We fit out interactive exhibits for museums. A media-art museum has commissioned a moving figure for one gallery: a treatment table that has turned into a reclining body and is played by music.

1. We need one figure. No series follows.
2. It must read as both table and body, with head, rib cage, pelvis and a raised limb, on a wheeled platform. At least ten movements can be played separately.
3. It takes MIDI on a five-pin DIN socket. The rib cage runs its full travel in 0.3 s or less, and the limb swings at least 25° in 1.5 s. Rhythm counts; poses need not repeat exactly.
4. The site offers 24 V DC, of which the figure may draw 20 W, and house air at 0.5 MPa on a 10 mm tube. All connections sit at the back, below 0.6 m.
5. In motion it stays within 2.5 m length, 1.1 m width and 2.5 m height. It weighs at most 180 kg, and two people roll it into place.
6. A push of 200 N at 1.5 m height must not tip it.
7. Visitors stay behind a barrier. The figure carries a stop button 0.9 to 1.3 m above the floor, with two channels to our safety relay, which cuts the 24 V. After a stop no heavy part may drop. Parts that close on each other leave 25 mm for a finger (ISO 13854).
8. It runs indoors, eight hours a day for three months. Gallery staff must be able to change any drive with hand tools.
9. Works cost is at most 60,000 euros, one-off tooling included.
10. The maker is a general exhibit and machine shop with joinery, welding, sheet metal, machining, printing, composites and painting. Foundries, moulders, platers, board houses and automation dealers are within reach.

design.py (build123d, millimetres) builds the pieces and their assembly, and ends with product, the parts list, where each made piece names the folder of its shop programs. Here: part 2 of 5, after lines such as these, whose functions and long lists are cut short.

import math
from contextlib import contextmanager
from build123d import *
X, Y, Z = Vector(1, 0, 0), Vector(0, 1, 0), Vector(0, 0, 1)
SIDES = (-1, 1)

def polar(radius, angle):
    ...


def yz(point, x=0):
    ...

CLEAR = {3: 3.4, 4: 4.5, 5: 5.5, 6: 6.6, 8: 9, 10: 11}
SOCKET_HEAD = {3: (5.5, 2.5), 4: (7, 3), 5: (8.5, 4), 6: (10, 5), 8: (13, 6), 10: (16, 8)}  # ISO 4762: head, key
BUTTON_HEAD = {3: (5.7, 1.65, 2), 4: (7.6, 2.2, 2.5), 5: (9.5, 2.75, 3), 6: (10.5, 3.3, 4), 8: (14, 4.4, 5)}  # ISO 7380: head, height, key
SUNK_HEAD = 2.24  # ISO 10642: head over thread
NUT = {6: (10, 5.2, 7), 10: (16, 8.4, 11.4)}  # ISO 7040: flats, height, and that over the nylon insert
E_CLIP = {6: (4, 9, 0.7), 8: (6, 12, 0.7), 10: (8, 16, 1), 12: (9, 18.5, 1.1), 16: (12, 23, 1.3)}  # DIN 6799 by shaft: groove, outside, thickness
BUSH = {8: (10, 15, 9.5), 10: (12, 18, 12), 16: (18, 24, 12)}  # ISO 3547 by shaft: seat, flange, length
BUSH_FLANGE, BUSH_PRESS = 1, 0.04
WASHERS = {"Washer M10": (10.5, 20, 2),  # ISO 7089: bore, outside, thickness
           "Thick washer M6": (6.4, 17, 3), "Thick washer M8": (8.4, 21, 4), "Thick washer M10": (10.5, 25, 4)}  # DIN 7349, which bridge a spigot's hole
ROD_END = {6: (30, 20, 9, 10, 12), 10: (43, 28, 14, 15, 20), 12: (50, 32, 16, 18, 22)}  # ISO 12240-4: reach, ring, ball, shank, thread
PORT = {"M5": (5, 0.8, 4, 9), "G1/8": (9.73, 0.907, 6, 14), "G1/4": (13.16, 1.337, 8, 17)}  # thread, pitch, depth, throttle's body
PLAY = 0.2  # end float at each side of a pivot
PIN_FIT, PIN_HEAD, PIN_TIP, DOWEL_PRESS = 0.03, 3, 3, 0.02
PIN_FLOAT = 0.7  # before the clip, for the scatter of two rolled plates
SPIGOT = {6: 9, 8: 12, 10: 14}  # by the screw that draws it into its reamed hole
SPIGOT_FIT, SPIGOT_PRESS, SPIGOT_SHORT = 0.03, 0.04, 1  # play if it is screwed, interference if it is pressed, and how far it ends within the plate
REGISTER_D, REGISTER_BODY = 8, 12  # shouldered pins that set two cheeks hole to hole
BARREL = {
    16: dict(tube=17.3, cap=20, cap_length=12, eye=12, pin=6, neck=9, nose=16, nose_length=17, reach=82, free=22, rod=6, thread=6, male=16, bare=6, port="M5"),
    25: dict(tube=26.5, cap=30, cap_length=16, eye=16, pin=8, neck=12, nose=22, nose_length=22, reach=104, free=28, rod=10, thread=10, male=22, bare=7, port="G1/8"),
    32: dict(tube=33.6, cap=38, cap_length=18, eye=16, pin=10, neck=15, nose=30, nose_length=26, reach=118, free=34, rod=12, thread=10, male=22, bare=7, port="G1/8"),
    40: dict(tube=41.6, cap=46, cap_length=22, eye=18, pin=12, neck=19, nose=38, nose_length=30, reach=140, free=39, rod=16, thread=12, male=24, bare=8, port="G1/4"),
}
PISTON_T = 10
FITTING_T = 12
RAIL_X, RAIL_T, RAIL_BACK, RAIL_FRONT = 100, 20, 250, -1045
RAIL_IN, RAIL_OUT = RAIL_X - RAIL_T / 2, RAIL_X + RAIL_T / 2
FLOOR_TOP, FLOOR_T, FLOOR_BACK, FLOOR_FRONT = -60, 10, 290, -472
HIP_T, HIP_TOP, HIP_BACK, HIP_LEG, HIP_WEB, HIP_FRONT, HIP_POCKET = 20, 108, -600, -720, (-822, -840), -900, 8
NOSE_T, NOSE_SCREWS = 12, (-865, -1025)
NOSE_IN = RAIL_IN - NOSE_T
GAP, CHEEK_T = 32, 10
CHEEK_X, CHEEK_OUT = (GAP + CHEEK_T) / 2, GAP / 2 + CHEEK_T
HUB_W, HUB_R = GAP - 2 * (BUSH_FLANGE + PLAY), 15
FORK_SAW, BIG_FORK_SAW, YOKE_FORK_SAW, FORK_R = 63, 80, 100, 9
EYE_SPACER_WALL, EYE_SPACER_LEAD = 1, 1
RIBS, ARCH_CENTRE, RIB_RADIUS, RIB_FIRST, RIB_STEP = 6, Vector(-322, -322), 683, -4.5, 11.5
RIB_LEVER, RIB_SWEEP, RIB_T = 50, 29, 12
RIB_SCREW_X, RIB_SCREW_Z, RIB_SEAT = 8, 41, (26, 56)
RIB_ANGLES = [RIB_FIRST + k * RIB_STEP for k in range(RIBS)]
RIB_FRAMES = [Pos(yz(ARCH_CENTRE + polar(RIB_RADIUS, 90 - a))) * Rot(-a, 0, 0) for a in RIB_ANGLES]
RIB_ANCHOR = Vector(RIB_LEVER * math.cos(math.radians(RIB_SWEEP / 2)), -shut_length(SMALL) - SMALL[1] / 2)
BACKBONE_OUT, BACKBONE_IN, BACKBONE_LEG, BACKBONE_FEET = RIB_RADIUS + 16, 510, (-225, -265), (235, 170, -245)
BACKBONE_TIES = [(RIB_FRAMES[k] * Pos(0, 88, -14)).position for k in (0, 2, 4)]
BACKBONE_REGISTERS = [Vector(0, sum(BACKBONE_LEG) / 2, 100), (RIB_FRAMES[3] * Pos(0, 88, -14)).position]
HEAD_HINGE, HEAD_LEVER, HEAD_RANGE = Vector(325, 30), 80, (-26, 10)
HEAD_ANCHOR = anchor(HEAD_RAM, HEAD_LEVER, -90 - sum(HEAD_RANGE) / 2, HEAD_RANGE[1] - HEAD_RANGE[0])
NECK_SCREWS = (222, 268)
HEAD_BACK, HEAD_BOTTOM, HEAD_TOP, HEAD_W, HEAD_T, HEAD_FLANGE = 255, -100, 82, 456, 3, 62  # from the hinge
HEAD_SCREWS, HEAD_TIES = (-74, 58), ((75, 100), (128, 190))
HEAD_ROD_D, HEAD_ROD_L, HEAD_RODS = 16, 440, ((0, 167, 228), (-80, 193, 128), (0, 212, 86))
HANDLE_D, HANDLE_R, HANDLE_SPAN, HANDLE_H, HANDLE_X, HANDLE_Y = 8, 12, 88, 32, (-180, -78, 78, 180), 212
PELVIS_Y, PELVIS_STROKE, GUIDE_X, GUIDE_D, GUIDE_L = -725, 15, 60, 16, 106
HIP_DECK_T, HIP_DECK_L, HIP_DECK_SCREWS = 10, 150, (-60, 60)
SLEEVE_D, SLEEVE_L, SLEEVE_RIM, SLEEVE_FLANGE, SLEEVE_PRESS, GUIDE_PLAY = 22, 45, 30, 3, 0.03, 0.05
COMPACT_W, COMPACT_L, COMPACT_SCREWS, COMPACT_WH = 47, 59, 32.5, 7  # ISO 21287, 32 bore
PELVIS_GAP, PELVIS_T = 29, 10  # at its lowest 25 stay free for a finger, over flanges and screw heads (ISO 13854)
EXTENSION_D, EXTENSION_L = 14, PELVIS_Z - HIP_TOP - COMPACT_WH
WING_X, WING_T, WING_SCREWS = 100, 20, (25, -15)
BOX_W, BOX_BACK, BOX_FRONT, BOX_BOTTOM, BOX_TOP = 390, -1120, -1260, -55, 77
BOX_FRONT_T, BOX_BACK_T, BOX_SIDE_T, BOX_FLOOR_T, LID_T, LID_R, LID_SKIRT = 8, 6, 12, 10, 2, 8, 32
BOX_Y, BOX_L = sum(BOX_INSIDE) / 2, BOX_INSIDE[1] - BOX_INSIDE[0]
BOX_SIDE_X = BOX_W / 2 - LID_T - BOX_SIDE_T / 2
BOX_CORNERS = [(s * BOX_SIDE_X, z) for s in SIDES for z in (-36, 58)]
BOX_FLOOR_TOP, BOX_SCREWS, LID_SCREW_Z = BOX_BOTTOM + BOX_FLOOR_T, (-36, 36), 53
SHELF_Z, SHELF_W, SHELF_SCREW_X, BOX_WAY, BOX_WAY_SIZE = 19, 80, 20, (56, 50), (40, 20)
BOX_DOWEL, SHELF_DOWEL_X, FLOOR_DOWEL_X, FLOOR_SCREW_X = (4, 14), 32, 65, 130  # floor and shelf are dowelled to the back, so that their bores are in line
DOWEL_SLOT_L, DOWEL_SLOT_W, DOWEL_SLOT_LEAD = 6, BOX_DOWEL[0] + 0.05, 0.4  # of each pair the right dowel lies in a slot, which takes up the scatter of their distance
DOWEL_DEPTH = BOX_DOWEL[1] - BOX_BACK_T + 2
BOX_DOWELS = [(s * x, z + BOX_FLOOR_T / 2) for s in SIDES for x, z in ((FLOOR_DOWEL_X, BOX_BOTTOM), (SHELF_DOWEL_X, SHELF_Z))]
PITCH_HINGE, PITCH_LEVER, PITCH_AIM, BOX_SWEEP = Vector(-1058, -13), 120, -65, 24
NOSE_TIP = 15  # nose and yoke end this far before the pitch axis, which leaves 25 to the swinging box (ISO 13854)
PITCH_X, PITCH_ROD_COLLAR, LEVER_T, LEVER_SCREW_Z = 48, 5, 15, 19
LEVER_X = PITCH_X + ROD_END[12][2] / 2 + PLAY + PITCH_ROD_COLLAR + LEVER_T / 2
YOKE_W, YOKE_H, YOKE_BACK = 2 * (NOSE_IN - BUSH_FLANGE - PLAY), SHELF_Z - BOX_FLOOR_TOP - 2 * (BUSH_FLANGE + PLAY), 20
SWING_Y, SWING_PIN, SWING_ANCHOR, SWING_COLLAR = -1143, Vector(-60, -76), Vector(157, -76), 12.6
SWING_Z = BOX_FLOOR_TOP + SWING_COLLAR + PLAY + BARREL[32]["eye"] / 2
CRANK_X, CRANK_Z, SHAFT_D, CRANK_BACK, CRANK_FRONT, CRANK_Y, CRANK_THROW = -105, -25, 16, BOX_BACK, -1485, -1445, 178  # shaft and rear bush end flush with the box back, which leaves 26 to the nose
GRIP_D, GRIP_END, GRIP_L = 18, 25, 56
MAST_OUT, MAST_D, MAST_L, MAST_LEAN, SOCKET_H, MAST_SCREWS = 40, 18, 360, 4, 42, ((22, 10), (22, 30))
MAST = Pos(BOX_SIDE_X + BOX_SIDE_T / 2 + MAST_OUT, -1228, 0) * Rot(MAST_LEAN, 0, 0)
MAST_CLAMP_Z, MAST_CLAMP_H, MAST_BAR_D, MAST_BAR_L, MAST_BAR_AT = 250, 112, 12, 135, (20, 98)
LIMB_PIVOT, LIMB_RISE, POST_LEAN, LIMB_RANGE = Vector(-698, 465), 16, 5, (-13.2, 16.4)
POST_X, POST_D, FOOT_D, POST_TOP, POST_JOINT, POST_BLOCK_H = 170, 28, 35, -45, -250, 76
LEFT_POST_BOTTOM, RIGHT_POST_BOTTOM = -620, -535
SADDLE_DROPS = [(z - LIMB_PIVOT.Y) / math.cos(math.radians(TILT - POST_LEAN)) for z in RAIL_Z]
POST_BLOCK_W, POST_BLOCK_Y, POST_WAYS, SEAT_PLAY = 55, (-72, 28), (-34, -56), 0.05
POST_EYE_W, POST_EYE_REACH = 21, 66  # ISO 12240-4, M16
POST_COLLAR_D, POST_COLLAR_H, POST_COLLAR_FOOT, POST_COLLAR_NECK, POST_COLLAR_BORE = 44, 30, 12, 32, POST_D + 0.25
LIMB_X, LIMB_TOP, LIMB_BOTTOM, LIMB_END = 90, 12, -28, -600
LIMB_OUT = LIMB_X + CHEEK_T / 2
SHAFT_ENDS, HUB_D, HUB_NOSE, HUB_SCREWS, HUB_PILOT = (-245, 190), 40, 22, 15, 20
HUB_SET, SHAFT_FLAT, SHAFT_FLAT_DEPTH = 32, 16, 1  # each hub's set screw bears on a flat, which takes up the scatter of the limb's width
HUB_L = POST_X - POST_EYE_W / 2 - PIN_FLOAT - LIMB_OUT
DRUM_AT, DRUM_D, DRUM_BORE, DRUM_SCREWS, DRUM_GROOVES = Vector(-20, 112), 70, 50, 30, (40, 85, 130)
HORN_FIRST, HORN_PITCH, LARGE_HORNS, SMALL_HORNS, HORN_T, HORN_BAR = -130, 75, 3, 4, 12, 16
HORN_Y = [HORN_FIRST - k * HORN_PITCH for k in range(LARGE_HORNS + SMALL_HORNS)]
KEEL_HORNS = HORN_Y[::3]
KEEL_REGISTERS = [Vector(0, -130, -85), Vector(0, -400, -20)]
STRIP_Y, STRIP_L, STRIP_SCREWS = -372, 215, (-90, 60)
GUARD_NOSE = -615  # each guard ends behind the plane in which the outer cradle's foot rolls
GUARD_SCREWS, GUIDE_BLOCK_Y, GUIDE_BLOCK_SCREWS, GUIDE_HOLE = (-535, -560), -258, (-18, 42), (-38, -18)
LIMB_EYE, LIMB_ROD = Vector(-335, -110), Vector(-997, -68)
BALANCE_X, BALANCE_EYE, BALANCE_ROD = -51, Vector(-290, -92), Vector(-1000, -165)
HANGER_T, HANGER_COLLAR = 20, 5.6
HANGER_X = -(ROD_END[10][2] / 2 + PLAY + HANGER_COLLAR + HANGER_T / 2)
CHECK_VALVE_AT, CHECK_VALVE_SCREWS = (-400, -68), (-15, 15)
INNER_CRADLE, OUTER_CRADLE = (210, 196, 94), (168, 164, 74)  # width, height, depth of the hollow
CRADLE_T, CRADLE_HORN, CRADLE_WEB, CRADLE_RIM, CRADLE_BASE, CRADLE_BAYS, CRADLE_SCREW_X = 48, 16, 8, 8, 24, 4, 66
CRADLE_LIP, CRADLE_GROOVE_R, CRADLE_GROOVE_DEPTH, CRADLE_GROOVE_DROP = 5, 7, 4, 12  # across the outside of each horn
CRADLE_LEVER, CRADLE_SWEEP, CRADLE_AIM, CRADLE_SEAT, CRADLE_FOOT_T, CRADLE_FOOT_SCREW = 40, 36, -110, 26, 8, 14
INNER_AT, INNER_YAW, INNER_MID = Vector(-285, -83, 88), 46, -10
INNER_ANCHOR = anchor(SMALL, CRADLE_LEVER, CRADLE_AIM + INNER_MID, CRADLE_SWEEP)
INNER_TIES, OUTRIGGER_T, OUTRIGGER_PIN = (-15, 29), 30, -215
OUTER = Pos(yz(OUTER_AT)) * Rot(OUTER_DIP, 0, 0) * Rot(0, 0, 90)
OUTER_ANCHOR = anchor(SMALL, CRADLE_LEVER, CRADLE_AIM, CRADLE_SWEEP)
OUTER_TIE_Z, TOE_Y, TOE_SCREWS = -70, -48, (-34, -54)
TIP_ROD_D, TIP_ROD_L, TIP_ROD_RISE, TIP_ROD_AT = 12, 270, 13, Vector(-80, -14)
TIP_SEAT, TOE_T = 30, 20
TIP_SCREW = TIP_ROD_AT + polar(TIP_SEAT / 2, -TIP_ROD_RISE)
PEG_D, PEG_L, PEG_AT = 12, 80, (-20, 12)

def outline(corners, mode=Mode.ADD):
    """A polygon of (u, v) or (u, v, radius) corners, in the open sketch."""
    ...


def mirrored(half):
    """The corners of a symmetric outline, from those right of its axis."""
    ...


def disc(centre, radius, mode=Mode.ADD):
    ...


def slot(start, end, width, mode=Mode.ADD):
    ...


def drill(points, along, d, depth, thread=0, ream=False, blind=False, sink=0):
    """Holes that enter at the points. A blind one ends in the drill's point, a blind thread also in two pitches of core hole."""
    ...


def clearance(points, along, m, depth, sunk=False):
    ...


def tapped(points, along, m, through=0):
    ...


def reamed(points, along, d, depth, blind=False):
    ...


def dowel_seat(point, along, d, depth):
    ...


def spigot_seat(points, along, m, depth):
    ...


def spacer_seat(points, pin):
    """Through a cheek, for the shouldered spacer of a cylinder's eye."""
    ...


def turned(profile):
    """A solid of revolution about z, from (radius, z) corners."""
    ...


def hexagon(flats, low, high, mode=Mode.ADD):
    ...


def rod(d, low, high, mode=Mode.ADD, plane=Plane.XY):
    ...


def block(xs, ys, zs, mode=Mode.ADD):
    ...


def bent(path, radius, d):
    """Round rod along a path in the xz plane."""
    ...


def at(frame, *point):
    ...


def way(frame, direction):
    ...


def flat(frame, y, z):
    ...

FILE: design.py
def make_backbone():
    def arch(radius, angle):
        return ARCH_CENTRE + polar(radius, 90 - angle)

    def on_inner(y):
        return (y, ARCH_CENTRE.Y + math.sqrt(BACKBONE_IN**2 - (y - ARCH_CENTRE.X) ** 2))

    heel = (ARCH_CENTRE.X + math.sqrt(BACKBONE_IN**2 - (FLOOR_TOP - ARCH_CENTRE.Y) ** 2), FLOOR_TOP)
    front, back = arch(BACKBONE_OUT, RIB_FIRST - 1.5), arch(BACKBONE_OUT, RIB_ANGLES[-1] + 2)
    with BuildPart() as plate:
        with BuildSketch(Plane.YZ):
            with BuildLine():
                RadiusArc(front, back, BACKBONE_OUT)
                FilletPolyline(back, (RAIL_BACK + 15, 40), (RAIL_BACK + 15, FLOOR_TOP), heel, radius=[20, 0])
                RadiusArc(heel, on_inner(BACKBONE_LEG[0]), -BACKBONE_IN)
                FilletPolyline(on_inner(BACKBONE_LEG[0]), (BACKBONE_LEG[0], FLOOR_TOP), (BACKBONE_LEG[1], FLOOR_TOP), (BACKBONE_LEG[1], 140), (-378, 195), front, radius=[0, 0, 40, 20])
            make_face()
            for frame in RIB_FRAMES:  # windows for the air tubes
                slot(flat(frame, 16, -133), flat(frame, 20, -50), 42, Mode.SUBTRACT)
            for frame in RIB_FRAMES[:-1]:
                slot(flat(frame, 73, -118), flat(frame, 82, -52), 42, Mode.SUBTRACT)
        extrude(amount=CHEEK_T / 2, both=True)
        reamed([at(f, CHEEK_T / 2, 0, 0) for f in RIB_FRAMES], -X, 8, CHEEK_T)
        spacer_seat([at(f, yz(RIB_ANCHOR, CHEEK_T / 2)) for f in RIB_FRAMES], 6)
        reamed([p + X * CHEEK_T / 2 for p in BACKBONE_REGISTERS], -X, REGISTER_D, CHEEK_T)
        clearance([p + X * CHEEK_T / 2 for p in BACKBONE_TIES], -X, 6, CHEEK_T)
        tapped([(0, y, FLOOR_TOP) for y in BACKBONE_FEET], Z, 6)
    return plate.part


def fork_centre(pin, aim, saw, size):
    """Where the side cutter stands that clears a rod end's ring."""
    return pin + polar(saw / 2 - ROD_END[size][1] / 2 - 3, aim)


def fork(pin, aim, saw, size):
    """A slot for a rod end, and the seat of its dowel."""
    with Locations(Plane.YZ * Pos(fork_centre(pin, aim, saw, size))):
        Cylinder(saw / 2, ROD_END[size][2] + 2 * PLAY, mode=Mode.SUBTRACT)
    dowel_seat(yz(pin, HUB_W / 2), -X, size, HUB_W)


def make_rib_knuckle():
    pin = Vector(RIB_LEVER, 0)
    with BuildPart() as knuckle:
        with BuildSketch(Plane.YZ):
            outline([(-HUB_R, -HUB_R, HUB_R - 1), (pin.X + FORK_R, -FORK_R, FORK_R - 1), (pin.X + FORK_R, FORK_R, FORK_R - 1), (7, HUB_R, 9), (7, RIB_SEAT[1], 8), (-HUB_R, RIB_SEAT[1], 1)])
        extrude(amount=HUB_W / 2, both=True)
        fork(pin, 0, FORK_SAW, 6)
        reamed([(HUB_W / 2, 0, 0)], -X, BUSH[8][0], HUB_W)
        tapped([(s * RIB_SCREW_X, -HUB_R, RIB_SCREW_Z) for s in SIDES], Y, 5)
    return knuckle.part


def make_rib():
    low, high = RIB_SEAT
    with BuildPart() as rib:
        with BuildSketch(Plane.XZ):
            outline(mirrored([(34, low, 12), (58, 2, 20), (206, 2, 18), (222, 34, 20), (205, 74, 3), (216, 78, 3), (216, 89, 4), (184, 89, 4), (184, 78, 3), (193, 74, 3), (202, 44, 6),
                              (120, 48, 100), (50, high, 100)]))
            for s in SIDES:
                slot((s * 78, 27), (s * 182, 23), 19, Mode.SUBTRACT)
        extrude(amount=RIB_T)
        clearance([(s * RIB_SCREW_X, -RIB_T, RIB_SCREW_Z) for s in SIDES], Y, 5, RIB_T)
    return rib.part


def make_neck():
    """About the head's hinge."""
    foot, edge, pin = FLOOR_TOP - HEAD_HINGE.Y, FLOOR_BACK - HEAD_HINGE.X, Vector(0, -HEAD_LEVER)
    heel = NECK_SCREWS[0] - HEAD_HINGE.X - 14
    with BuildPart() as neck:
        with BuildSketch(Plane.YZ):
            outline([(heel, foot, 1), (edge, foot, 30), (14, pin.Y - 17, 13), (14, -40, 60), (19, 18, 17), (-19, 18, 17), (-42, foot + 36, 15), (heel, foot + 36, 8)])
        extrude(amount=HUB_W / 2, both=True)
        fork(pin, 0, BIG_FORK_SAW, 10)
        reamed([(HUB_W / 2, 0, 0)], -X, BUSH[10][0], HUB_W)
        tapped([(0, y - HEAD_HINGE.X, foot) for y in NECK_SCREWS], Z, 8)
    return neck.part


def make_head_cheek():
    with BuildPart() as cheek:
        with BuildSketch(Plane.YZ):
            outline([(-24, -6, 14), (145, HEAD_BOTTOM + 6, 30), (HEAD_BACK, HEAD_BOTTOM + 6, 5), (HEAD_BACK, HEAD_TOP + 10, 30), (215, 190, 80), (178, 268, 25), (100, 235, 40), (40, 100, 100),
                     (-14, 24, 14)])
            slot((116, -33), (210, -19), 36, Mode.SUBTRACT)
            slot((140, 45), (138, 120), 66, Mode.SUBTRACT)
            disc((62, 18), 26, Mode.SUBTRACT)
        extrude(amount=CHEEK_T / 2, both=True)
        reamed([(CHEEK_T / 2, 0, 0)], -X, 10, CHEEK_T)
        spacer_seat([yz(HEAD_ANCHOR, CHEEK_T / 2)], 8)
        drill([(CHEEK_T / 2, y, z) for _, y, z in HEAD_RODS], -X, HEAD_ROD_D + 0.25, CHEEK_T)
        clearance([yz(p, CHEEK_T / 2) for p in HEAD_TIES], -X, 6, CHEEK_T)
        tapped([(0, HEAD_BACK, z) for z in HEAD_SCREWS], -Y, 6)
    return cheek.part


HANDLE_SCREWS = [x + s * HANDLE_SPAN / 2 for x in HANDLE_X for s in SIDES]


def make_head_plate():
    t = HEAD_T
    with BuildPart() as plate:
        with BuildSketch(Plane.YZ):
            outline([(HEAD_BACK, HEAD_TOP), (HEAD_BACK, HEAD_BOTTOM, t + 1), (HEAD_BACK - HEAD_FLANGE, HEAD_BOTTOM), (HEAD_BACK - HEAD_FLANGE, HEAD_BOTTOM - t),
                     (HEAD_BACK + t, HEAD_BOTTOM - t, 2 * t + 1), (HEAD_BACK + t, HEAD_TOP)])
        extrude(amount=HEAD_W / 2 + 6, both=True)
        clearance([(s * CHEEK_X, HEAD_BACK + t, z) for s in SIDES for z in HEAD_SCREWS], -Y, 6, t)
        clearance([(x, HANDLE_Y, HEAD_BOTTOM) for x in HANDLE_SCREWS], -Z, 4, t)
    return plate.part


HANDLE_PATH = [(-HANDLE_SPAN / 2, 0), (-HANDLE_SPAN / 2, HANDLE_H), (HANDLE_SPAN / 2, HANDLE_H), (HANDLE_SPAN / 2, 0)]


def make_handle():
    with BuildPart() as handle:
        bent(HANDLE_PATH, HANDLE_R, HANDLE_D)
        tapped([(s * HANDLE_SPAN / 2, 0, 0) for s in SIDES], Z, 4)
    return handle.part


def tapped_bar(d, length, m=0, ends=(0, 1)):
    """A length of round bar along z, with threads in its ends."""
    with BuildPart() as bar:
        rod(d, 0, length)
        for end in ends if m else ():
            tapped([(0, 0, end * length)], (1 - 2 * end) * Z, m)
    return bar.part


def make_head_rod():
    return tapped_bar(HEAD_ROD_D, HEAD_ROD_L, 8)


def ring(bore, d, length):
    """A turned sleeve with its edges broken."""
    c = 0.4
    turned([(bore / 2, 0), (d / 2 - c, 0), (d / 2, c), (d / 2, length - c), (d / 2 - c, length), (bore / 2, length)])


def make_rod_collar():
    with BuildPart() as collar:
        ring(HEAD_ROD_D + 0.25, 30, GAP)
        tapped([(15, 0, GAP / 2)], -X, 6, 9)
    return collar.part


# ======================================================================================================================
# Pelvis


COMPACT_HOLES = [(s * COMPACT_SCREWS / 2, t * COMPACT_SCREWS / 2) for s in SIDES for t in SIDES]
HIP_DECK_X = RAIL_OUT + (HIP_T - HIP_POCKET) / 2


def make_hip_deck():
    with BuildPart() as deck:
        with BuildSketch():
            RectangleRounded(2 * (RAIL_OUT + HIP_T), HIP_DECK_L, 8)
            Circle(8, mode=Mode.SUBTRACT)
        extrude(amount=HIP_DECK_T)
        clearance([(s * HIP_DECK_X, y, HIP_DECK_T) for s in SIDES for y in HIP_DECK_SCREWS] + [(x, y, HIP_DECK_T) for x, y in COMPACT_HOLES], -Z, 6, HIP_DECK_T)
        reamed([(s * GUIDE_X, 0, HIP_DECK_T) for s in SIDES], -Z, SLEEVE_D, HIP_DECK_T)
    return deck.part


def make_guide_sleeve():
    r, bore = SLEEVE_D / 2 + SLEEVE_PRESS, GUIDE_D / 2
    with BuildPart() as sleeve:
        turned([(bore, -SLEEVE_L), (r - 0.8, -SLEEVE_L), (r, -SLEEVE_L + 0.8), (r, 0), (SLEEVE_RIM / 2, 0), (SLEEVE_RIM / 2, SLEEVE_FLANGE), (bore, SLEEVE_FLANGE)])
    return sleeve.part


def make_guide_column():
    r, pilot, top = GUIDE_D / 2 - GUIDE_PLAY, (SPIGOT[8] - SPIGOT_FIT) / 2, PELVIS_T - SPIGOT_SHORT
    with BuildPart() as column:
        turned([(0, -GUIDE_L), (r - 1, -GUIDE_L), (r, 1 - GUIDE_L), (r, 0), (pilot, 0), (pilot, top - 0.5), (pilot - 0.5, top), (0, top)])
        tapped([(0, 0, top)], -Z, 8)
    return column.part


def make_rod_extension():
    """From the compact cylinder's rod up to the pelvis, into which it is pressed."""
    r, pilot, bore, top = EXTENSION_D / 2, (SPIGOT[8] + SPIGOT_PRESS) / 2, CLEAR[8] / 2, PELVIS_T - SPIGOT_SHORT
    with BuildPart() as extension:
        turned([(bore, -EXTENSION_L), (r - 0.5, -EXTENSION_L), (r, 0.5 - EXTENSION_L), (r, 0), (pilot, 0), (pilot, top - 0.5), (pilot - 0.5, top), (bore, top)])
    return extension.part


def make_pelvis():
    with BuildPart() as pelvis:
        with BuildSketch():
            outline(mirrored([(40, -55, 25), (80, -90, 10), (118, -90, 10), (118, 60, 15), (70, 120, 25)]))
            slot((-40, 70), (40, 70), 40, Mode.SUBTRACT)
        extrude(amount=PELVIS_T)
        drill([(x, 0, 0) for x in (-GUIDE_X, 0, GUIDE_X)], Z, SPIGOT[8], PELVIS_T, ream=True, sink=SPIGOT[8] + 0.4)
        clearance([(s * WING_X, y, PELVIS_T) for s in SIDES for y in WING_SCREWS], -Z, 5, PELVIS_T)
    return pelvis.part


def make_pelvis_wing():
    with BuildPart() as wing:
        with BuildSketch(Plane.YZ):
            outline([(48, 0), (48, 72, 8), (-22, 68, 8), (-26, 12, 8), (-62, 12, 8), (-68, 64, 4), (-86, 64, 4), (-82, 0)])
        extrude(amount=WING_T / 2, both=True)
        tapped([(0, y, 0) for y in WING_SCREWS], Z, 5)
    return wing.part


# ======================================================================================================================
# Yoke and box


YOKE_SWING = Vector(0, SWING_Y - PITCH_HINGE.X)
YOKE_FORK, YOKE_FORK_AIM, YOKE_FORK_Z = YOKE_SWING + SWING_PIN, -5, SWING_Z - PITCH_HINGE.Y


def make_yoke():
    """About the pitch axis: a cross bar, a stem round the swing axis and a tongue for the swing cylinder."""
    w, b, s, f = YOKE_W / 2, YOKE_BACK, YOKE_SWING.Y, YOKE_FORK
    with BuildPart() as yoke:
        with BuildSketch():
            outline([(w, b, 3), (-w, b, 3), (-w, -NOSE_TIP, 3), (-20, -NOSE_TIP, 12), (-20, s - 8, 25), (f.X - 18, f.Y + 2, 12), (f.X - 1, f.Y - 19, 12), (f.X + 18, f.Y - 3, 10),
                     (f.X + 18, f.Y + 16, 12), (20, s - 14, 20), (20, -NOSE_TIP, 12), (w, -NOSE_TIP, 3)])
        extrude(amount=YOKE_H / 2, both=True)
        with Locations(fork_centre(f, YOKE_FORK_AIM, YOKE_FORK_SAW, 10) + Z * YOKE_FORK_Z):
            Cylinder(YOKE_FORK_SAW / 2, ROD_END[10][2] + 2 * PLAY, mode=Mode.SUBTRACT)
        dowel_seat(f + Z * YOKE_H / 2, -Z, 10, YOKE_H)
        reamed([YOKE_SWING + Z * YOKE_H / 2], -Z, BUSH[16][0], YOKE_H)
        reamed([(w, 0, 0)], -X, BUSH[16][0], YOKE_W)
        tapped([(LEVER_X, b, t * LEVER_SCREW_Z) for t in SIDES], -Y, 8)
    return yoke.part


def make_pitch_lever():
    pin, face = polar(PITCH_LEVER, PITCH_AIM), YOKE_BACK
    with BuildPart() as lever:
        with BuildSketch(Plane.YZ):
            outline([(face, 28, 2), (face, -50, 30), (pin.X - 14, pin.Y - 24, 15), (pin.X + 24, pin.Y - 10, 15), (face + 20, -32, 20), (face + 20, 28, 2)])
        extrude(amount=LEVER_T / 2, both=True)
        clearance([(0, face + 20, t * LEVER_SCREW_Z) for t in SIDES], -Y, 8, 20)
        spigot_seat([yz(pin, -LEVER_T / 2)], X, 8, LEVER_T)
    return lever.part


def box_end(thickness, notch=()):
    with BuildSketch(Plane.XZ) as end:
        outline([*mirrored([(BOX_W / 2, BOX_BOTTOM, 2), (BOX_W / 2, BOX_TOP, LID_R + LID_T)]), *notch])
    extrude(end.sketch, thickness)
    reamed([(CRANK_X, -thickness, CRANK_Z)], Y, BUSH[16][0], thickness)


def make_box_front():
    with BuildPart() as plate:
        box_end(BOX_FRONT_T)
        clearance([(x, -BOX_FRONT_T, z) for x, z in BOX_CORNERS + [(0, SHELF_Z + BOX_FLOOR_T / 2)]], Y, 5, BOX_FRONT_T, sunk=True)
    return plate.part


def make_box_back():
    with BuildPart() as plate:
        box_end(BOX_BACK_T, [(-40, BOX_BOTTOM), (-40, SHELF_Z, 3), (40, SHELF_Z, 3), (40, BOX_BOTTOM)])
        with BuildSketch(Plane.XZ):  # the way for the swing cylinder's tubes and leads
            with Locations(BOX_WAY):
                SlotOverall(*BOX_WAY_SIZE)
        extrude(amount=BOX_BACK_T, mode=Mode.SUBTRACT)
        clearance([(x, 0, z) for x, z in BOX_CORNERS + [(s * SHELF_SCREW_X, SHELF_Z + BOX_FLOOR_T / 2) for s in SIDES]], -Y, 5, BOX_BACK_T)
        clearance([(s * FLOOR_SCREW_X, 0, BOX_BOTTOM + BOX_FLOOR_T / 2) for s in SIDES], -Y, 4, BOX_BACK_T)
        for x, z in BOX_DOWELS:
            dowel_seat((x, 0, z), -Y, BOX_DOWEL[0], BOX_BACK_T)
    return plate.part


def make_box_side():
    t = BOX_SIDE_T
    with BuildPart() as side:
        with BuildSketch(Plane.YZ):
            outline(mirrored([(BOX_L / 2, BOX_BOTTOM), (BOX_L / 2, BOX_TOP - LID_T - LID_R)]))
        extrude(amount=t / 2, both=True)
        for s in SIDES:
            tapped([(0, s * BOX_L / 2, z) for _, z in BOX_CORNERS[:2]], -s * Y, 5)
        clearance([(t / 2, y, BOX_BOTTOM + BOX_FLOOR_T / 2) for y in BOX_SCREWS], -X, 4, t)
        tapped([(t / 2, y, LID_SCREW_Z) for y in BOX_SCREWS], -X, 4, t)
        tapped([yz(flat(Pos(0, -BOX_Y) * MAST, *p), t / 2) for p in MAST_SCREWS], -X, 6, t)
    return side.part


def dowel_slot(x):
    with BuildSketch(Plane((x, BOX_L / 2, BOX_FLOOR_T / 2), x_dir=X, z_dir=Y)) as mouth:
        SlotOverall(DOWEL_SLOT_L, DOWEL_SLOT_W)
    return mouth.sketch


def box_dowel_holes(x):
    """In the back edge of the floor or the shelf: the hole locates the plate, and the slot keeps it level."""
    extrude(dowel_slot(x), -DOWEL_DEPTH, mode=Mode.SUBTRACT)
    chamfer(edges(Select.LAST).group_by(Axis.Y)[-1], DOWEL_SLOT_LEAD)
    reamed([(-x, BOX_L / 2, BOX_FLOOR_T / 2)], -Y, BOX_DOWEL[0], DOWEL_DEPTH, blind=True)


def make_box_floor():
    half = BOX_SIDE_X - BOX_SIDE_T / 2
    with BuildPart() as floor:
        with BuildSketch():
            Rectangle(2 * half, BOX_L)
        extrude(amount=BOX_FLOOR_T)
        reamed([(0, SWING_Y - BOX_Y, BOX_FLOOR_T)], -Z, 16, BOX_FLOOR_T)
        spigot_seat([(SWING_ANCHOR.X, SWING_Y + SWING_ANCHOR.Y - BOX_Y, BOX_FLOOR_T)], -Z, 8, BOX_FLOOR_T)
        box_dowel_holes(FLOOR_DOWEL_X)
        tapped([(s * FLOOR_SCREW_X, BOX_L / 2, BOX_FLOOR_T / 2) for s in SIDES], -Y, 4)
        for s in SIDES:
            tapped([(s * half, y, BOX_FLOOR_T / 2) for y in BOX_SCREWS], -s * X, 4)
    return floor.part


def make_box_shelf():
    with BuildPart() as shelf:
        with BuildSketch():
            Rectangle(SHELF_W, BOX_L)
        extrude(amount=BOX_FLOOR_T)
        reamed([(0, SWING_Y - BOX_Y, BOX_FLOOR_T)], -Z, 16, BOX_FLOOR_T)
        tapped([(0, -BOX_L / 2, BOX_FLOOR_T / 2)], Y, 5)
        tapped([(s * SHELF_SCREW_X, BOX_L / 2, BOX_FLOOR_T / 2) for s in SIDES], -Y, 5)
        box_dowel_holes(SHELF_DOWEL_X)
    return shelf.part


def make_box_lid():
    half, hem = BOX_W / 2, BOX_TOP - LID_SKIRT
    with BuildPart() as lid:
        with BuildSketch(Plane.XZ):
            outline(mirrored([(half, hem), (half, BOX_TOP, LID_R + LID_T)]) + mirrored([(half - LID_T, hem), (half - LID_T, BOX_TOP - LID_T, LID_R)])[::-1])
        extrude(amount=BOX_L / 2 - 0.5, both=True)
        for s in SIDES:
            clearance([(s * half, y, LID_SCREW_Z) for y in BOX_SCREWS], -s * X, 4, LID_T)
    return lid.part


def make_crank_shaft():
    with BuildPart() as shaft:
        rod(SHAFT_D, 0, CRANK_BACK - CRANK_FRONT)
        tapped([(0, 0, 0)], Z, 8)
        dowel_seat((SHAFT_D / 2, 0, CRANK_Y - CRANK_FRONT), -X, 6, SHAFT_D)
    return shaft.part


def make_crank_arm():
    with BuildPart() as arm:
        with BuildSketch(Plane.XZ):
            outline(mirrored([(12, -CRANK_THROW - 12, 9), (8, -CRANK_THROW + 40, 100), (9, -40, 40), (16, -14, 10), (16, 14, 10), (5, 36, 4)]))
        extrude(amount=FITTING_T / 2, both=True)
        drill([(0, -FITTING_T / 2, 0)], Y, SHAFT_D + 0.03, FITTING_T, ream=True, sink=SHAFT_D + 0.8)
        dowel_seat((16, 0, 0), -X, 6, 32)
        clearance([(0, -FITTING_T / 2, -CRANK_THROW)], Y, 8, FITTING_T)
    return arm.part


def make_crank_handle():
    r, knob, neck = GRIP_D / 2, GRIP_END / 2, GRIP_L - 12
    with BuildPart() as handle:
        turned([(0, 0), (r - 0.5, 0), (r, 0.5), (r, neck), (knob, neck + 4), (knob, GRIP_L, 2), (0, GRIP_L)])
        tapped([(0, 0, 0)], Z, 8)
    return handle.part


def make_mast_socket():
    """Stands on the box's right side; the mast's axis is z."""
    with BuildPart() as socket:
        block((-MAST_OUT, 15), (-20, 30), (0, SOCKET_H))
        drill([(0, 0, SOCKET_H)], -Z, MAST_D + 0.25, SOCKET_H)
        clearance([yz(p, 15) for p in MAST_SCREWS], -X, 6, MAST_OUT + 15)
        tapped([(0, -20, SOCKET_H / 2)], Y, 8, 14)
    return socket.part


def make_mast():
    return tapped_bar(MAST_D, MAST_L)


def make_mast_clamp():
    with BuildPart() as clamp:
        block((-15, 35), (-20, 15), (0, MAST_CLAMP_H))
        drill([(0, 0, MAST_CLAMP_H)], -Z, MAST_D + 0.25, MAST_CLAMP_H)
        drill([(MAST_BAR_AT[0], -20, MAST_BAR_AT[1])], Y, MAST_BAR_D + 0.2, 35)
        tapped([(35, 0, MAST_BAR_AT[1])], -X, 6, 12)
        tapped([(0, -20, 24)], Y, 8, 14)
    return clamp.part


def make_mast_bar():
    return tapped_bar(MAST_BAR_D, MAST_BAR_L)


# ======================================================================================================================
# Posts and limb


def make_saddle():
    reach = POST_X - RAIL_OUT
    with BuildPart() as saddle:
        with BuildSketch():
            outline([(-reach, -16, 2), (-11, -16, 1), (-11, 16, 1), (-reach, 16, 2)])
            Circle(FOOT_D / 2, mode=Mode.SUBTRACT)
        extrude(amount=10, both=True)
        clearance([(-reach, 0, 0)], X, 8, reach - FOOT_D / 2 + 2)
    return saddle.part


def post_foot(bottom):
    with BuildPart() as foot:
        rod(FOOT_D, bottom, POST_JOINT)
        tapped([(-FOOT_D / 2, 0, z) for z in SADDLE_DROPS], X, 8)
        tapped([(0, FOOT_D / 2, POST_JOINT - POST_BLOCK_H / 4)], -Y, 8, FOOT_D)
    return foot.part


def make_left_post_foot():
    return post_foot(LEFT_POST_BOTTOM)


def make_right_post_foot():
    return post_foot(RIGHT_POST_BOTTOM)


def make_post_block():
    half = POST_BLOCK_H / 2
    with BuildPart() as clamp:
        block((-POST_BLOCK_W / 2, POST_BLOCK_W / 2), POST_BLOCK_Y, (-half, half))
        rod(POST_D + 2 * SEAT_PLAY, 0, half, Mode.SUBTRACT)
        rod(FOOT_D + 2 * SEAT_PLAY, -half, 0, Mode.SUBTRACT)
        drill([(0, y, half) for y in POST_WAYS], -Z, 16, POST_BLOCK_H)  # ways for the air tubes
        clearance([(0, POST_BLOCK_Y[1], s * half / 2) for s in SIDES], -Y, 8, POST_BLOCK_Y[1] - 8)
    return clamp.part

def make_post():
    with BuildPart() as post:
        rod(POST_D, POST_JOINT, POST_TOP)
        drill([(0, 0, POST_TOP)], -Z, 16, 32, thread=16, blind=True)
        tapped([(0, POST_D / 2, POST_JOINT + POST_BLOCK_H / 4)], -Y, 8, POST_D)
    return post.part


def make_post_collar():
    bore, r, neck = POST_COLLAR_BORE / 2, POST_COLLAR_D / 2, POST_COLLAR_NECK / 2
    with BuildPart() as collar:
        turned([(bore, 0), (r - 0.5, 0), (r, 0.5), (r, POST_COLLAR_FOOT), (neck, POST_COLLAR_H), (bore, POST_COLLAR_H)])
        tapped([(0, r, POST_COLLAR_FOOT / 2)], -Y, 5, r - bore + 1)
    return collar.part


def make_limb_shaft():
    with BuildPart() as shaft:
        rod(SHAFT_D, *SHAFT_ENDS, plane=Plane.YZ)
        with Locations([(s * (LIMB_OUT + HUB_SET), 0, SHAFT_D / 2) for s in SIDES]):
            Box(SHAFT_FLAT, SHAFT_D, 2 * SHAFT_FLAT_DEPTH, mode=Mode.SUBTRACT)
        dowel_seat(X * OUTRIGGER_PIN + polar_up(SHAFT_D / 2), -polar_up(1), 6, SHAFT_D)
    return shaft.part


def polar_up(length):
    """Plumb, as the limb's frame sees it."""
    return yz(polar(length, 90 + LIMB_RISE))


def make_limb_hub():
    r, bore, pilot, inner = HUB_D / 2, SHAFT_D / 2 + 0.015, (HUB_PILOT - SPIGOT_FIT) / 2, SPIGOT_SHORT - CHEEK_T
    with BuildPart() as hub:
        turned([(bore, inner), (pilot - 0.5, inner), (pilot, inner + 0.5), (pilot, 0), (r - 0.5, 0), (r, 0.5), (r, HUB_L - 16), (HUB_NOSE / 2, HUB_L - 4), (HUB_NOSE / 2, HUB_L),
                (bore, HUB_L)])
        tapped([(s * HUB_SCREWS, 0, 0) for s in SIDES], Z, 5)
        tapped([(0, r, HUB_SET)], -Y, 8, r - bore + 2)
    return hub.part


def make_limb_rail():
    t = CHEEK_T
    with BuildPart() as plate:
        with BuildSketch(Plane.YZ):
            outline([(30, -30, 26), (30, 60, 60), (DRUM_AT.X + 46, DRUM_AT.Y + 42, 38), (DRUM_AT.X - 44, DRUM_AT.Y + 42, 38), (DRUM_AT.X - 30, LIMB_TOP, 25), (LIMB_END, LIMB_TOP, 4),
                     (LIMB_END, LIMB_BOTTOM, 10), (-192, LIMB_BOTTOM, 8), (-178, -132, 50), (-72, -132, 50), (-52, -30, 14)])
            disc((-122, -82), 9, Mode.SUBTRACT)
        extrude(amount=t / 2, both=True)
        reamed([(t / 2, 0, 0)], -X, HUB_PILOT, t)
        clearance([(t / 2, s * HUB_SCREWS, 0) for s in SIDES], -X, 5, t)
        clearance([yz(DRUM_AT, t / 2) + s * Z * DRUM_SCREWS for s in SIDES], -X, 5, t)
        tapped([(0, y, LIMB_TOP) for y in HORN_Y], -Z, 5)
        tapped([(0, GUIDE_BLOCK_Y + y, LIMB_BOTTOM) for y in GUIDE_BLOCK_SCREWS], Z, 5)
        tapped([(t / 2, STRIP_Y + y, 0) for y in STRIP_SCREWS] + [(t / 2, y, -12) for y in GUARD_SCREWS], -X, 5, t)
    return plate.part


def make_keel():
    t = CHEEK_T

    def nose(z, r):
        return (*tuple(at(OUTER, CHEEK_OUT, 0, z))[1:], r)

    with BuildPart() as keel:
        with BuildSketch(Plane.YZ):
            outline([(-105, LIMB_TOP, 4), (-120, -120, 12), (-290, -104, 30), (LIMB_EYE.X + 22, -98, 8), (LIMB_EYE.X + 10, LIMB_EYE.Y - 13, 9), (LIMB_EYE.X - 10, LIMB_EYE.Y - 13, 9),
                     (LIMB_EYE.X - 22, -98, 8), (-500, -98, 100), nose(-84, 3), nose(2, 3), (LIMB_END, LIMB_TOP, 10)])
            slot((-178, -48), (-290, -48), 62, Mode.SUBTRACT)
            slot((-468, -46), (-540, -46), 56, Mode.SUBTRACT)
        extrude(amount=t / 2, both=True)
        spacer_seat([yz(LIMB_EYE, t / 2)], 10)
        spigot_seat([yz(BALANCE_EYE, -t / 2)], X, 6, t)
        reamed([p + X * t / 2 for p in KEEL_REGISTERS], -X, REGISTER_D, t)
        tapped([(0, y, LIMB_TOP) for y in KEEL_HORNS], -Z, 5)
        tapped([at(OUTER, CHEEK_OUT, 0, OUTER_TIE_Z)], way(OUTER, X), 6)
        tapped([(t / 2, CHECK_VALVE_AT[0], CHECK_VALVE_AT[1] + z) for z in CHECK_VALVE_SCREWS], -X, 5, t)
    return keel.part


def horn(corners):
    with BuildPart() as bar:
        with BuildSketch(Plane.XZ):
            outline(mirrored(corners))
        extrude(amount=HORN_T / 2, both=True)
        clearance([(s * x, 0, HORN_BAR) for s in SIDES for x in (CHEEK_X, LIMB_X)], -Z, 5, HORN_BAR)
    return bar.part


def make_large_horn():
    return horn([(108, 0, 6), (132, 30, 30), (146, 74, 8), (160, 66, 2), (166, 76, 3), (146, 100, 8), (124, 66, 40), (100, HORN_BAR, 3)])


def make_small_horn():
    return horn([(100, 0, 2), (100, HORN_BAR, 2), (78, HORN_BAR, 5), (72, 62, 10), (62, 82, 6), (36, 70, 3), (40, 59, 3), (54, 64, 3), (52, HORN_BAR, 8)])


def make_drum():
    r, length = DRUM_D / 2, 2 * LIMB_X - CHEEK_T
    grooves = [corner for z in DRUM_GROOVES for corner in ((r, z - 3), (r - 4, z - 3), (r - 4, z + 3), (r, z + 3))]
    with BuildPart() as drum:
        turned([(DRUM_BORE / 2, 0), (r - 0.5, 0), (r, 0.5), *grooves, (r, length - 0.5), (r - 0.5, length), (DRUM_BORE / 2, length)])
        tapped([(s * DRUM_SCREWS, 0, 0) for s in SIDES], Z, 5)
        tapped([(s * DRUM_SCREWS, 0, length) for s in SIDES], -Z, 5)
    return drum.part


def make_limb_strip():
    """Lies along the outside of a rail, under the ends of the horns."""
    with BuildPart() as strip:
        block((-5, 5), (-STRIP_L / 2, STRIP_L / 2), (-10, 10))
        clearance([(5, y, 0) for y in STRIP_SCREWS], -X, 5, 10)
    return strip.part


def make_limb_guard():
    with BuildPart() as guard:
        with BuildSketch(Plane.YZ):
            outline([(-516, -20, 6), (-516, 10, 4), (-585, 10, 6), (GUARD_NOSE, -22, 6), (-600, -48, 6), (-560, -48, 10)])
        extrude(amount=10, both=True)
        clearance([(10, y, -12) for y in GUARD_SCREWS], -X, 5, 20)
    return guard.part


def make_tube_guide():
    with BuildPart() as guide:
        block((-12.5, 12.5), (-55, 55), (-35, 0))
        drill([yz(GUIDE_HOLE, 12.5)], -X, 22, 25)
        clearance([(0, y, -35) for y in GUIDE_BLOCK_SCREWS], Z, 5, 35)
    return guide.part


# ======================================================================================================================
# Cradles


def cradle_hollow(size):
    """The radius of the hollow between the horns, and the height of its centre."""
    width, height, depth = size
    radius = width / 2 - CRADLE_HORN
    return radius, height - depth + radius


def cradle_pockets(size):
    (width, height, _), (radius, centre) = size, cradle_hollow(size)
    with BuildSketch() as pockets:
        with Locations((0, CRADLE_BASE)):
            with GridLocations((width - CRADLE_RIM) / CRADLE_BAYS, 0, CRADLE_BAYS, 1):
                Rectangle((width - CRADLE_RIM) / CRADLE_BAYS - CRADLE_RIM, height - CRADLE_BASE - 56, align=(Align.CENTER, Align.MIN))
        disc((0, centre), radius + CRADLE_RIM, Mode.SUBTRACT)
        fillet(pockets.vertices(), 5.5)
    return pockets.sketch


def cradle(size):
    (width, height, _), (radius, centre), pockets = size, cradle_hollow(size), cradle_pockets(size)
    half, lip, eyes = width / 2, width / 2 + CRADLE_LIP, (34, height - 48)
    lugs = [corner for z in eyes for corner in ((half, z - 17, 7), (half + 17, z - 10, 8), (half + 17, z + 10, 8), (half, z + 17, 7))]
    with BuildPart() as saddle:
        with BuildSketch(Plane.XZ):
            outline(mirrored([(half, 0, 1), *lugs[:-1], (lip, eyes[1] + 15, 7), (lip, height, 3), (radius, height, 3), (radius, centre)]))
            for s in SIDES:
                disc((s * (lip + CRADLE_GROOVE_R - CRADLE_GROOVE_DEPTH), height - CRADLE_GROOVE_DROP), CRADLE_GROOVE_R, Mode.SUBTRACT)
            disc((0, centre), radius, Mode.SUBTRACT)
        extrude(amount=CRADLE_T / 2, both=True)
        for s in SIDES:
            extrude(Plane.XZ.offset(s * CRADLE_T / 2) * pockets, -s * (CRADLE_T - CRADLE_WEB) / 2, mode=Mode.SUBTRACT)
        drill([(s * (half + 6), -CRADLE_T / 2, z) for s in SIDES for z in eyes], Y, 10, CRADLE_T)
        tapped([(s * CRADLE_SCREW_X, 0, 0) for s in SIDES], Z, 6)
        if size == OUTER_CRADLE:
            tapped([(PEG_AT[0], -CRADLE_T / 2, PEG_AT[1])], Y, 6)
    return saddle.part


def make_inner_cradle():
    return cradle(INNER_CRADLE)


def make_outer_cradle():
    return cradle(OUTER_CRADLE)


def make_cradle_foot():
    with BuildPart() as foot:
        with BuildSketch():
            RectangleRounded(INNER_CRADLE[0], CRADLE_T + 10, 8)
        extrude(amount=CRADLE_FOOT_T)
        clearance([polar(CRADLE_FOOT_SCREW, a) + Z * CRADLE_FOOT_T for a in (0, 90, 180, 270)], -Z, 5, CRADLE_FOOT_T, sunk=True)
        clearance([(s * CRADLE_SCREW_X, 0, CRADLE_FOOT_T) for s in SIDES], -Z, 6, CRADLE_FOOT_T)
    return foot.part


def make_cradle_knuckle():
    tail = [(*tuple(polar(CRADLE_LEVER + FORK_R, CRADLE_AIM) + polar(FORK_R, CRADLE_AIM + a))[:2], FORK_R - 1) for a in (-90, 90)]
    with BuildPart() as knuckle:
        with BuildSketch(Plane.YZ):
            outline([(22, CRADLE_SEAT, 1), (-22, CRADLE_SEAT, 1), (-22, 4, 10), *tail, (22, 4, 15)])
        extrude(amount=HUB_W / 2, both=True)
        fork(polar(CRADLE_LEVER, CRADLE_AIM), CRADLE_AIM, FORK_SAW, 6)
        reamed([(HUB_W / 2, 0, 0)], -X, BUSH[8][0], HUB_W)
        tapped([(0, s * CRADLE_FOOT_SCREW, CRADLE_SEAT) for s in SIDES], -Z, 5)
    return knuckle.part


def cradle_cheek(corners, eye, ties):
    with BuildSketch(Plane.YZ) as cheek:
        outline(corners)
    extrude(cheek.sketch, CHEEK_T / 2, both=True)
    reamed([(CHEEK_T / 2, 0, 0)], -X, 8, CHEEK_T)
    spacer_seat([yz(eye, CHEEK_T / 2)], 6)
    clearance([yz(p, CHEEK_T / 2) for p in ties], -X, 6, CHEEK_T)


def make_inner_cheek():
    y, z, _ = INNER_ANCHOR
    with BuildPart() as cheek:
        cradle_cheek([(0, 19, 25), (-34, 2, 30), (-62, -22, 25), (-58, -112, 25), (40, -124, 150), (y + 13, z - 11, 9), (y + 13, z + 11, 9), (44, -88, 28), (40, -48, 30), (60, -18, 12),
                      (52, 0, 10)], INNER_ANCHOR, [(y, -INNER_AT.Z) for y in INNER_TIES])
    return cheek.part


def make_outer_cheek():
    y, z, _ = OUTER_ANCHOR
    with BuildPart() as cheek:
        cradle_cheek([(0, 18, 25), (-58, -12, 8), (-58, -64, 8), (-30, -82, 10), (60, -82, 50), (y + 12, z - 14, 9), (y + 12, z + 9, 9), (56, -58, 14), (44, -6, 14)],
                     OUTER_ANCHOR, [(s * CHEEK_X, OUTER_TIE_Z) for s in SIDES])
        clearance([(CHEEK_T / 2, TOE_Y, z) for z in TOE_SCREWS], -X, 5, CHEEK_T)
    return cheek.part


def make_outrigger():
    """Level, about the limb's pivot."""
    unit, inner = Pos(INNER_AT.X, INNER_AT.Y) * Rot(0, 0, INNER_YAW), -POST_X - POST_EYE_W / 2 - PLAY
    face = [(*tuple(at(unit, CHEEK_OUT, y, 0))[:2], 2) for y in (INNER_TIES[1] + 12, INNER_TIES[0] - 12)]
    with BuildPart() as outrigger:
        with BuildSketch():
            outline([(inner, -22, 3), (inner, 20, 3), (SHAFT_ENDS[0], 20, 3), (SHAFT_ENDS[0], -14, 9), *face])
        extrude(amount=OUTRIGGER_T / 2, both=True)
        drill([(inner, 0, 0)], -X, SHAFT_D + 0.03, inner - SHAFT_ENDS[0], ream=True, sink=SHAFT_D + 0.8)
        dowel_seat((OUTRIGGER_PIN, 0, OUTRIGGER_T / 2), -Z, 6, OUTRIGGER_T)
        tapped([at(unit, CHEEK_OUT, y, 0) for y in INNER_TIES], way(unit, X), 6)
    return outrigger.part


def make_toe():
    """On the outer cradle's front cheek; it carries the tip rod."""
    root, aim, up = -CHEEK_OUT, polar(1, 180 - TIP_ROD_RISE), polar(TIP_ROD_D / 2 + 3.5, 90 - TIP_ROD_RISE)
    with BuildPart() as toe:
        with BuildSketch(Plane.XZ):
            outline([(root, -63), (root, -17, 2), (*tuple(TIP_ROD_AT + up)[:2], 1), (*tuple(TIP_ROD_AT - up)[:2], 1), (-68, -28, 3), (-74, -48, 3), (-112, -30, 3), (-120, -46, 3), (-66, -72, 10)])
        extrude(amount=TOE_T / 2, both=True)
        tapped([(root, 0, z) for z in TOE_SCREWS], -X, 5)
        drill([(TIP_ROD_AT.X, 0, TIP_ROD_AT.Y)], (-aim.X, 0, -aim.Y), TIP_ROD_D + 0.1, TIP_SEAT, blind=True)
        tapped([(TIP_SCREW.X, TOE_T / 2, TIP_SCREW.Y)], -Y, 4, TOE_T / 2 - 4)
    return toe.part


def make_tip_rod():
    return tapped_bar(TIP_ROD_D, TIP_ROD_L)


def make_peg():
    return tapped_bar(PEG_D, PEG_L, 6, ends=(0,))


# ======================================================================================================================
# Pins, studs and spacers

PINS = {"Eye pin": (6, 2 * CHEEK_OUT), "Hinge pin": (8, 2 * CHEEK_OUT), "Head pin": (10, 2 * CHEEK_OUT), "Limb eye pin": (10, 2 * CHEEK_OUT),
        "Pitch pin": (16, 2 * RAIL_IN), "Swing pin": (16, SHELF_Z + BOX_FLOOR_T - BOX_BOTTOM)}  # shank, grip
EYE_SPACERS = {name: (BARREL[bore]["pin"], BARREL[bore]["pin"] + 6, (GAP - BARREL[bore]["eye"]) / 2 - PLAY)
               for name, bore in (("Small eye spacer", 16), ("Head eye spacer", 25), ("Limb eye spacer", 32))}  # pin, outside, length
# A stud carries an eye beside one plate. Its screw holds the wide collar down, so that the seat never opens and the thread takes no bending:
# on the pitch cylinder's, 754 N give 23 N m against the 90 N m that would lift the collar, and 41 MPa in the journal.
STUDS = {  # journal, width of the eye, collar, its length, plate, screw
    "Pitch eye stud": (12, BARREL[40]["eye"], 30, NOSE_IN - PITCH_X - BARREL[40]["eye"] / 2 - PLAY, NOSE_T, 10),
    "Pitch rod stud": (12, ROD_END[12][2], 22, PITCH_ROD_COLLAR, LEVER_T, 8),
    "Swing stud": (10, BARREL[32]["eye"], 22, SWING_COLLAR, BOX_FLOOR_T, 8),
    "Limb rod stud": (10, ROD_END[10][2], 22, HANGER_COLLAR, HANGER_T, 8),
    "Balance eye stud": (6, BARREL[16]["eye"], 14, -BALANCE_X - BARREL[16]["eye"] / 2 - PLAY - CHEEK_OUT, CHEEK_T, 6),
    "Balance rod stud": (6, ROD_END[6][2], 14, HANGER_X - HANGER_T / 2 - BALANCE_X - ROD_END[6][2] / 2 - PLAY, HANGER_T, 6),
}
STUD_SCREW = {6: (12, "ISO7380", 10), 8: (16, "ISO7380", 13), 10: (20, "ISO4762", 17)}  # length, standard, depth of its thread


def make_pin(name):
    """The head bears on z = 0; a groove for a DIN 6799 clip lies just past the grip."""
    d, grip = PINS[name]
    r, head, (groove, _, clip) = (d - PIN_FIT) / 2, d / 2 + 2, E_CLIP[d]
    near = -grip - PIN_FLOAT
    far, tip = near - clip - 0.05, near - clip - PIN_TIP
    with BuildPart() as pin:
        turned([(0, tip), (r - 0.6, tip), (r, tip + 0.6), (r, far), (groove / 2, far), (groove / 2, near), (r, near), (r, 0), (head, 0), (head, PIN_HEAD - 0.5), (head - 0.5, PIN_HEAD), (0, PIN_HEAD)])
    return pin.part


def stud_levels(name):
    """A stud's heights over its plate: the spigot's end, the collar's top, the two flanks of the clip's groove, and the tip."""
    d, eye, _, collar, plate, _ = STUDS[name]
    near = collar + eye + 2 * PLAY
    return SPIGOT_SHORT - plate, collar, near, near + E_CLIP[d][2] + 0.05, near + E_CLIP[d][2] + PIN_TIP


def make_pivot_stud(name):
    (d, _, collar, _, _, m), (back, top, near, far, tip) = STUDS[name], stud_levels(name)
    r, groove, rim, pilot = (d - PIN_FIT) / 2, E_CLIP[d][0] / 2, collar / 2, (SPIGOT[m] - SPIGOT_FIT) / 2
    with BuildPart() as stud:
        turned([(0, back), (pilot - 0.5, back), (pilot, back + 0.5), (pilot, 0), (rim - 0.3, 0), (rim, 0.3), (rim, top - 0.3), (rim - 0.3, top), (r, top), (r, near), (groove, near), (groove, far),
                (r, far), (r, tip - 0.6), (r - 0.6, tip), (0, tip)])
        drill([(0, 0, back)], Z, m, STUD_SCREW[m][2], thread=m, blind=True)
    return stud.part


def make_register_pin():
    """Its shoulders lie the cheeks' gap apart, and an end is pressed into each cheek."""
    r, pilot, end = REGISTER_BODY / 2, (REGISTER_D + SPIGOT_PRESS) / 2, CHEEK_OUT - SPIGOT_SHORT
    half = [(r, GAP / 2), (pilot, GAP / 2), (pilot, end - 0.6), (pilot - 0.6, end), (0, end)]
    with BuildPart() as pin:
        turned(half + [(radius, -z) for radius, z in reversed(half)])
    return pin.part


def make_eye_spacer(name):
    """Its neck is pressed into a cheek up to the shoulder at z = 0, and its chamfer leads the eye in."""
    pin, d, length = EYE_SPACERS[name]
    bore, neck, r = (pin + PIN_FIT) / 2, (pin + SPIGOT_PRESS) / 2 + EYE_SPACER_WALL, d / 2
    with BuildPart() as spacer:
        turned([(bore, -CHEEK_T), (neck - 0.3, -CHEEK_T), (neck, 0.6 - CHEEK_T), (neck, 0), (r, 0), (r, length - EYE_SPACER_LEAD), (r - EYE_SPACER_LEAD, length), (bore, length)])
    return spacer.part


def make_cheek_spacer():
    with BuildPart() as spacer:
        ring(CLEAR[6], 14, GAP)
    return spacer.part


# ======================================================================================================================
# Bought parts


def make_screw(standard, m, length):
    with BuildPart() as screw:
        tip = [(0, -length), (m / 2 - 0.5, -length), (m / 2, 0.5 - length)]
        if standard == "ISO4762":
            (head, key), top = SOCKET_HEAD[m], m
            turned([*tip, (m / 2, 0), (head / 2, 0), (head / 2, 0.9 * m), (0.45 * head, m), (0, m)])
        elif standard == "ISO7380":
            head, top, key = BUTTON_HEAD[m]
            turned([*tip, (m / 2, 0), (head / 2, 0), (head / 2, 0.4), (0.34 * head, 0.8 * top), (0.24 * head, top), (0, top)])
        elif standard == "ISO10642":
            key, top = SOCKET_HEAD[m][1] - 1, 0
            turned([*tip, (m / 2, (1 - SUNK_HEAD) * m / 2), (SUNK_HEAD * m / 2, 0), (0, 0)])
        else:
            key, top = m / 2, 0
            turned([*tip, (m / 2, 0), (0, 0)])
        hexagon(key, top - 0.45 * m, top, Mode.SUBTRACT)
    return screw.part


def make_wood_screw():
    with BuildPart() as screw:
        turned([(0, -20), (0.2, -20), (2.5, -14), (2.5, -2.5), (5, 0), (0, 0)])
        hexagon(3, -2, 0, Mode.SUBTRACT)
    return screw.part


def make_nut(m, flats, height):
    with BuildPart() as nut:
        hexagon(flats, 0, height)
        rod(m, 0, height, Mode.SUBTRACT)
    return nut.part


def make_nylon_insert_nut(m):
    flats, height, top = NUT[m]
    with BuildPart() as nut:
        hexagon(flats, 0, height)
        turned([(0, height), (0.47 * flats, height), (0.47 * flats, top - 0.7), (0.4 * flats, top), (0, top)])
        rod(m, 0, top, Mode.SUBTRACT)
    return nut.part


def make_washer(name):
    bore, outside, thickness = WASHERS[name]
    with BuildPart() as washer:
        turned([(bore / 2, 0), (outside / 2, 0), (outside / 2, thickness), (bore / 2, thickness)])
    return washer.part


def make_dowel(d, length):
    with BuildPart() as dowel:
        rod(d, 0, length)
        chamfer(dowel.edges().filter_by(GeomType.CIRCLE), d / 10)
    return dowel.part


def make_e_clip(shaft):
    groove, outside, thickness = E_CLIP[shaft]
    with BuildPart() as clip:
        with BuildSketch():
            Circle(outside / 2)
            Circle(groove / 2, mode=Mode.SUBTRACT)
            Rectangle(outside, 0.82 * groove, align=(Align.MIN, Align.CENTER), mode=Mode.SUBTRACT)
        extrude(amount=thickness)
    return clip.part


def make_bush(shaft, cut=0):
    """As bought, or cut to a shorter length."""
    seat, flange, length = BUSH[shaft]
    length = cut or length
    bore, r = shaft / 2 + 0.02, (seat + BUSH_PRESS) / 2
    with BuildPart() as bush:
        turned([(bore, BUSH_FLANGE - length), (r - 0.3, BUSH_FLANGE - length), (r, BUSH_FLANGE - length + 0.6), (r, 0), (flange / 2, 0), (flange / 2, BUSH_FLANGE), (bore, BUSH_FLANGE)])
    return bush.part


def make_shaft_collar():
    with BuildPart() as collar:
        ring(SHAFT_D + 0.04, 28, 12)
        rod(6, 0, 14, Mode.SUBTRACT, Plane.YZ.shift_origin((0, 0, 6)))
    return collar.part


def ports(ram):
    """The heights of a cylinder's two ports over its rear eye."""
    size = BARREL[ram[0]]
    return size["neck"] + size["cap_length"] / 2, size["reach"] + ram[1] - size["free"] - size["cap_length"] / 2


def stroke_ends(ram):
    """The heights of the piston's middle, drawn in and run out."""
    return [sum(ports(ram)) / 2 + s * ram[1] / 2 for s in SIDES]


def piston_room(ram):
    return [z + s * (PISTON_T / 2 + PLAY) for s, z in zip(SIDES, stroke_ends(ram))]


def make_barrel(ram):
    """The rear eye lies at the origin, the rod points along z and the ports along y."""
    size = BARREL[ram[0]]
    neck, cap, front, (thread, _, depth, _) = size["neck"], size["cap_length"], size["reach"] + ram[1] - size["free"], PORT[size["port"]]
    r, tube, nose = size["cap"] / 2, size["tube"] / 2, size["nose"] / 2
    with BuildPart() as barrel:
        with BuildSketch(Plane.YZ):
            outline(mirrored([(0.75 * nose, -0.9 * nose, 0.7 * nose), (0.75 * nose, neck)]))
            Circle(size["pin"] / 2 + 0.02, mode=Mode.SUBTRACT)
        extrude(amount=size["eye"] / 2, both=True)
        turned([(0, neck), (r, neck), (r, neck + cap), (tube, neck + cap), (tube, front - cap), (r, front - cap), (r, front), (nose, front), (nose, front + size["nose_length"]), (0, front + size["nose_length"])])
        rod(ram[0] - 2, *piston_room(ram), Mode.SUBTRACT)
        rod(size["rod"] + 0.1, piston_room(ram)[0], front + size["nose_length"], Mode.SUBTRACT)
        for z in ports(ram):
            rod(thread, r - depth - 0.5, r, Mode.SUBTRACT, Plane((0, 0, z), z_dir=Y))
    return barrel.part


def make_piston_rod(ram):
    """Drawn in; placed like its barrel."""
    size, low = BARREL[ram[0]], piston_room(ram)[0] + PLAY
    shoulder = size["reach"] + ram[1]
    with BuildPart() as piston:
        rod(ram[0] - 2.1, low, low + PISTON_T)
        rod(size["rod"], low, shoulder)
        rod(size["thread"], shoulder, shoulder + size["male"])
    return piston.part


def make_rod_end(size):
    """Its ball lies at the origin and its shank points to -z."""
    reach, outside, ball, shank, depth = ROD_END[size]
    with BuildPart() as end:
        rod(outside, -0.37 * ball, 0.37 * ball, plane=Plane.YZ)
        rod(1.5 * size, -ball / 2, ball / 2, plane=Plane.YZ)
        turned([(0, -reach), (shank / 2, -reach), (shank / 2, -outside / 2 - 9), (0.37 * ball - 0.1, -outside / 2 - 5), (0.37 * ball - 0.1, -outside / 2 + 2), (0, -outside / 2 + 2)])
        rod(size, -reach, depth - reach - 1, Mode.SUBTRACT)
        rod(size + 0.04, -ball, ball, Mode.SUBTRACT, Plane.YZ)
    return end.part


def make_throttle(port):
    """A banjo throttle: its thread points to -z, its tube socket to x."""
    thread, _, depth, body = PORT[port]
    with BuildPart() as throttle:
        rod(thread, -depth, 0)
        rod(body, 0, body + 6)
        rod(body / 2, body + 6, body + 10)
        rod(body - 1, 0, 14, plane=Plane.YZ.shift_origin((0, 0, body / 2 + 3)))
    return throttle.part


def make_breather():
    with BuildPart() as breather:
        rod(PORT["M5"][0], -PORT["M5"][2], 0)
        hexagon(8, 0, 3)
        rod(6, 3, 5)
    return breather.part


REED_W, REED_H, REED_L, BAND_T = 6, 6, 14, 0.4


def make_reed_switch():
    """It lies on a barrel with its face at y = 0."""
    with BuildPart() as switch:
        block((-REED_W / 2, REED_W / 2), (0, REED_H), (-REED_L / 2, REED_L / 2))
    return switch.part
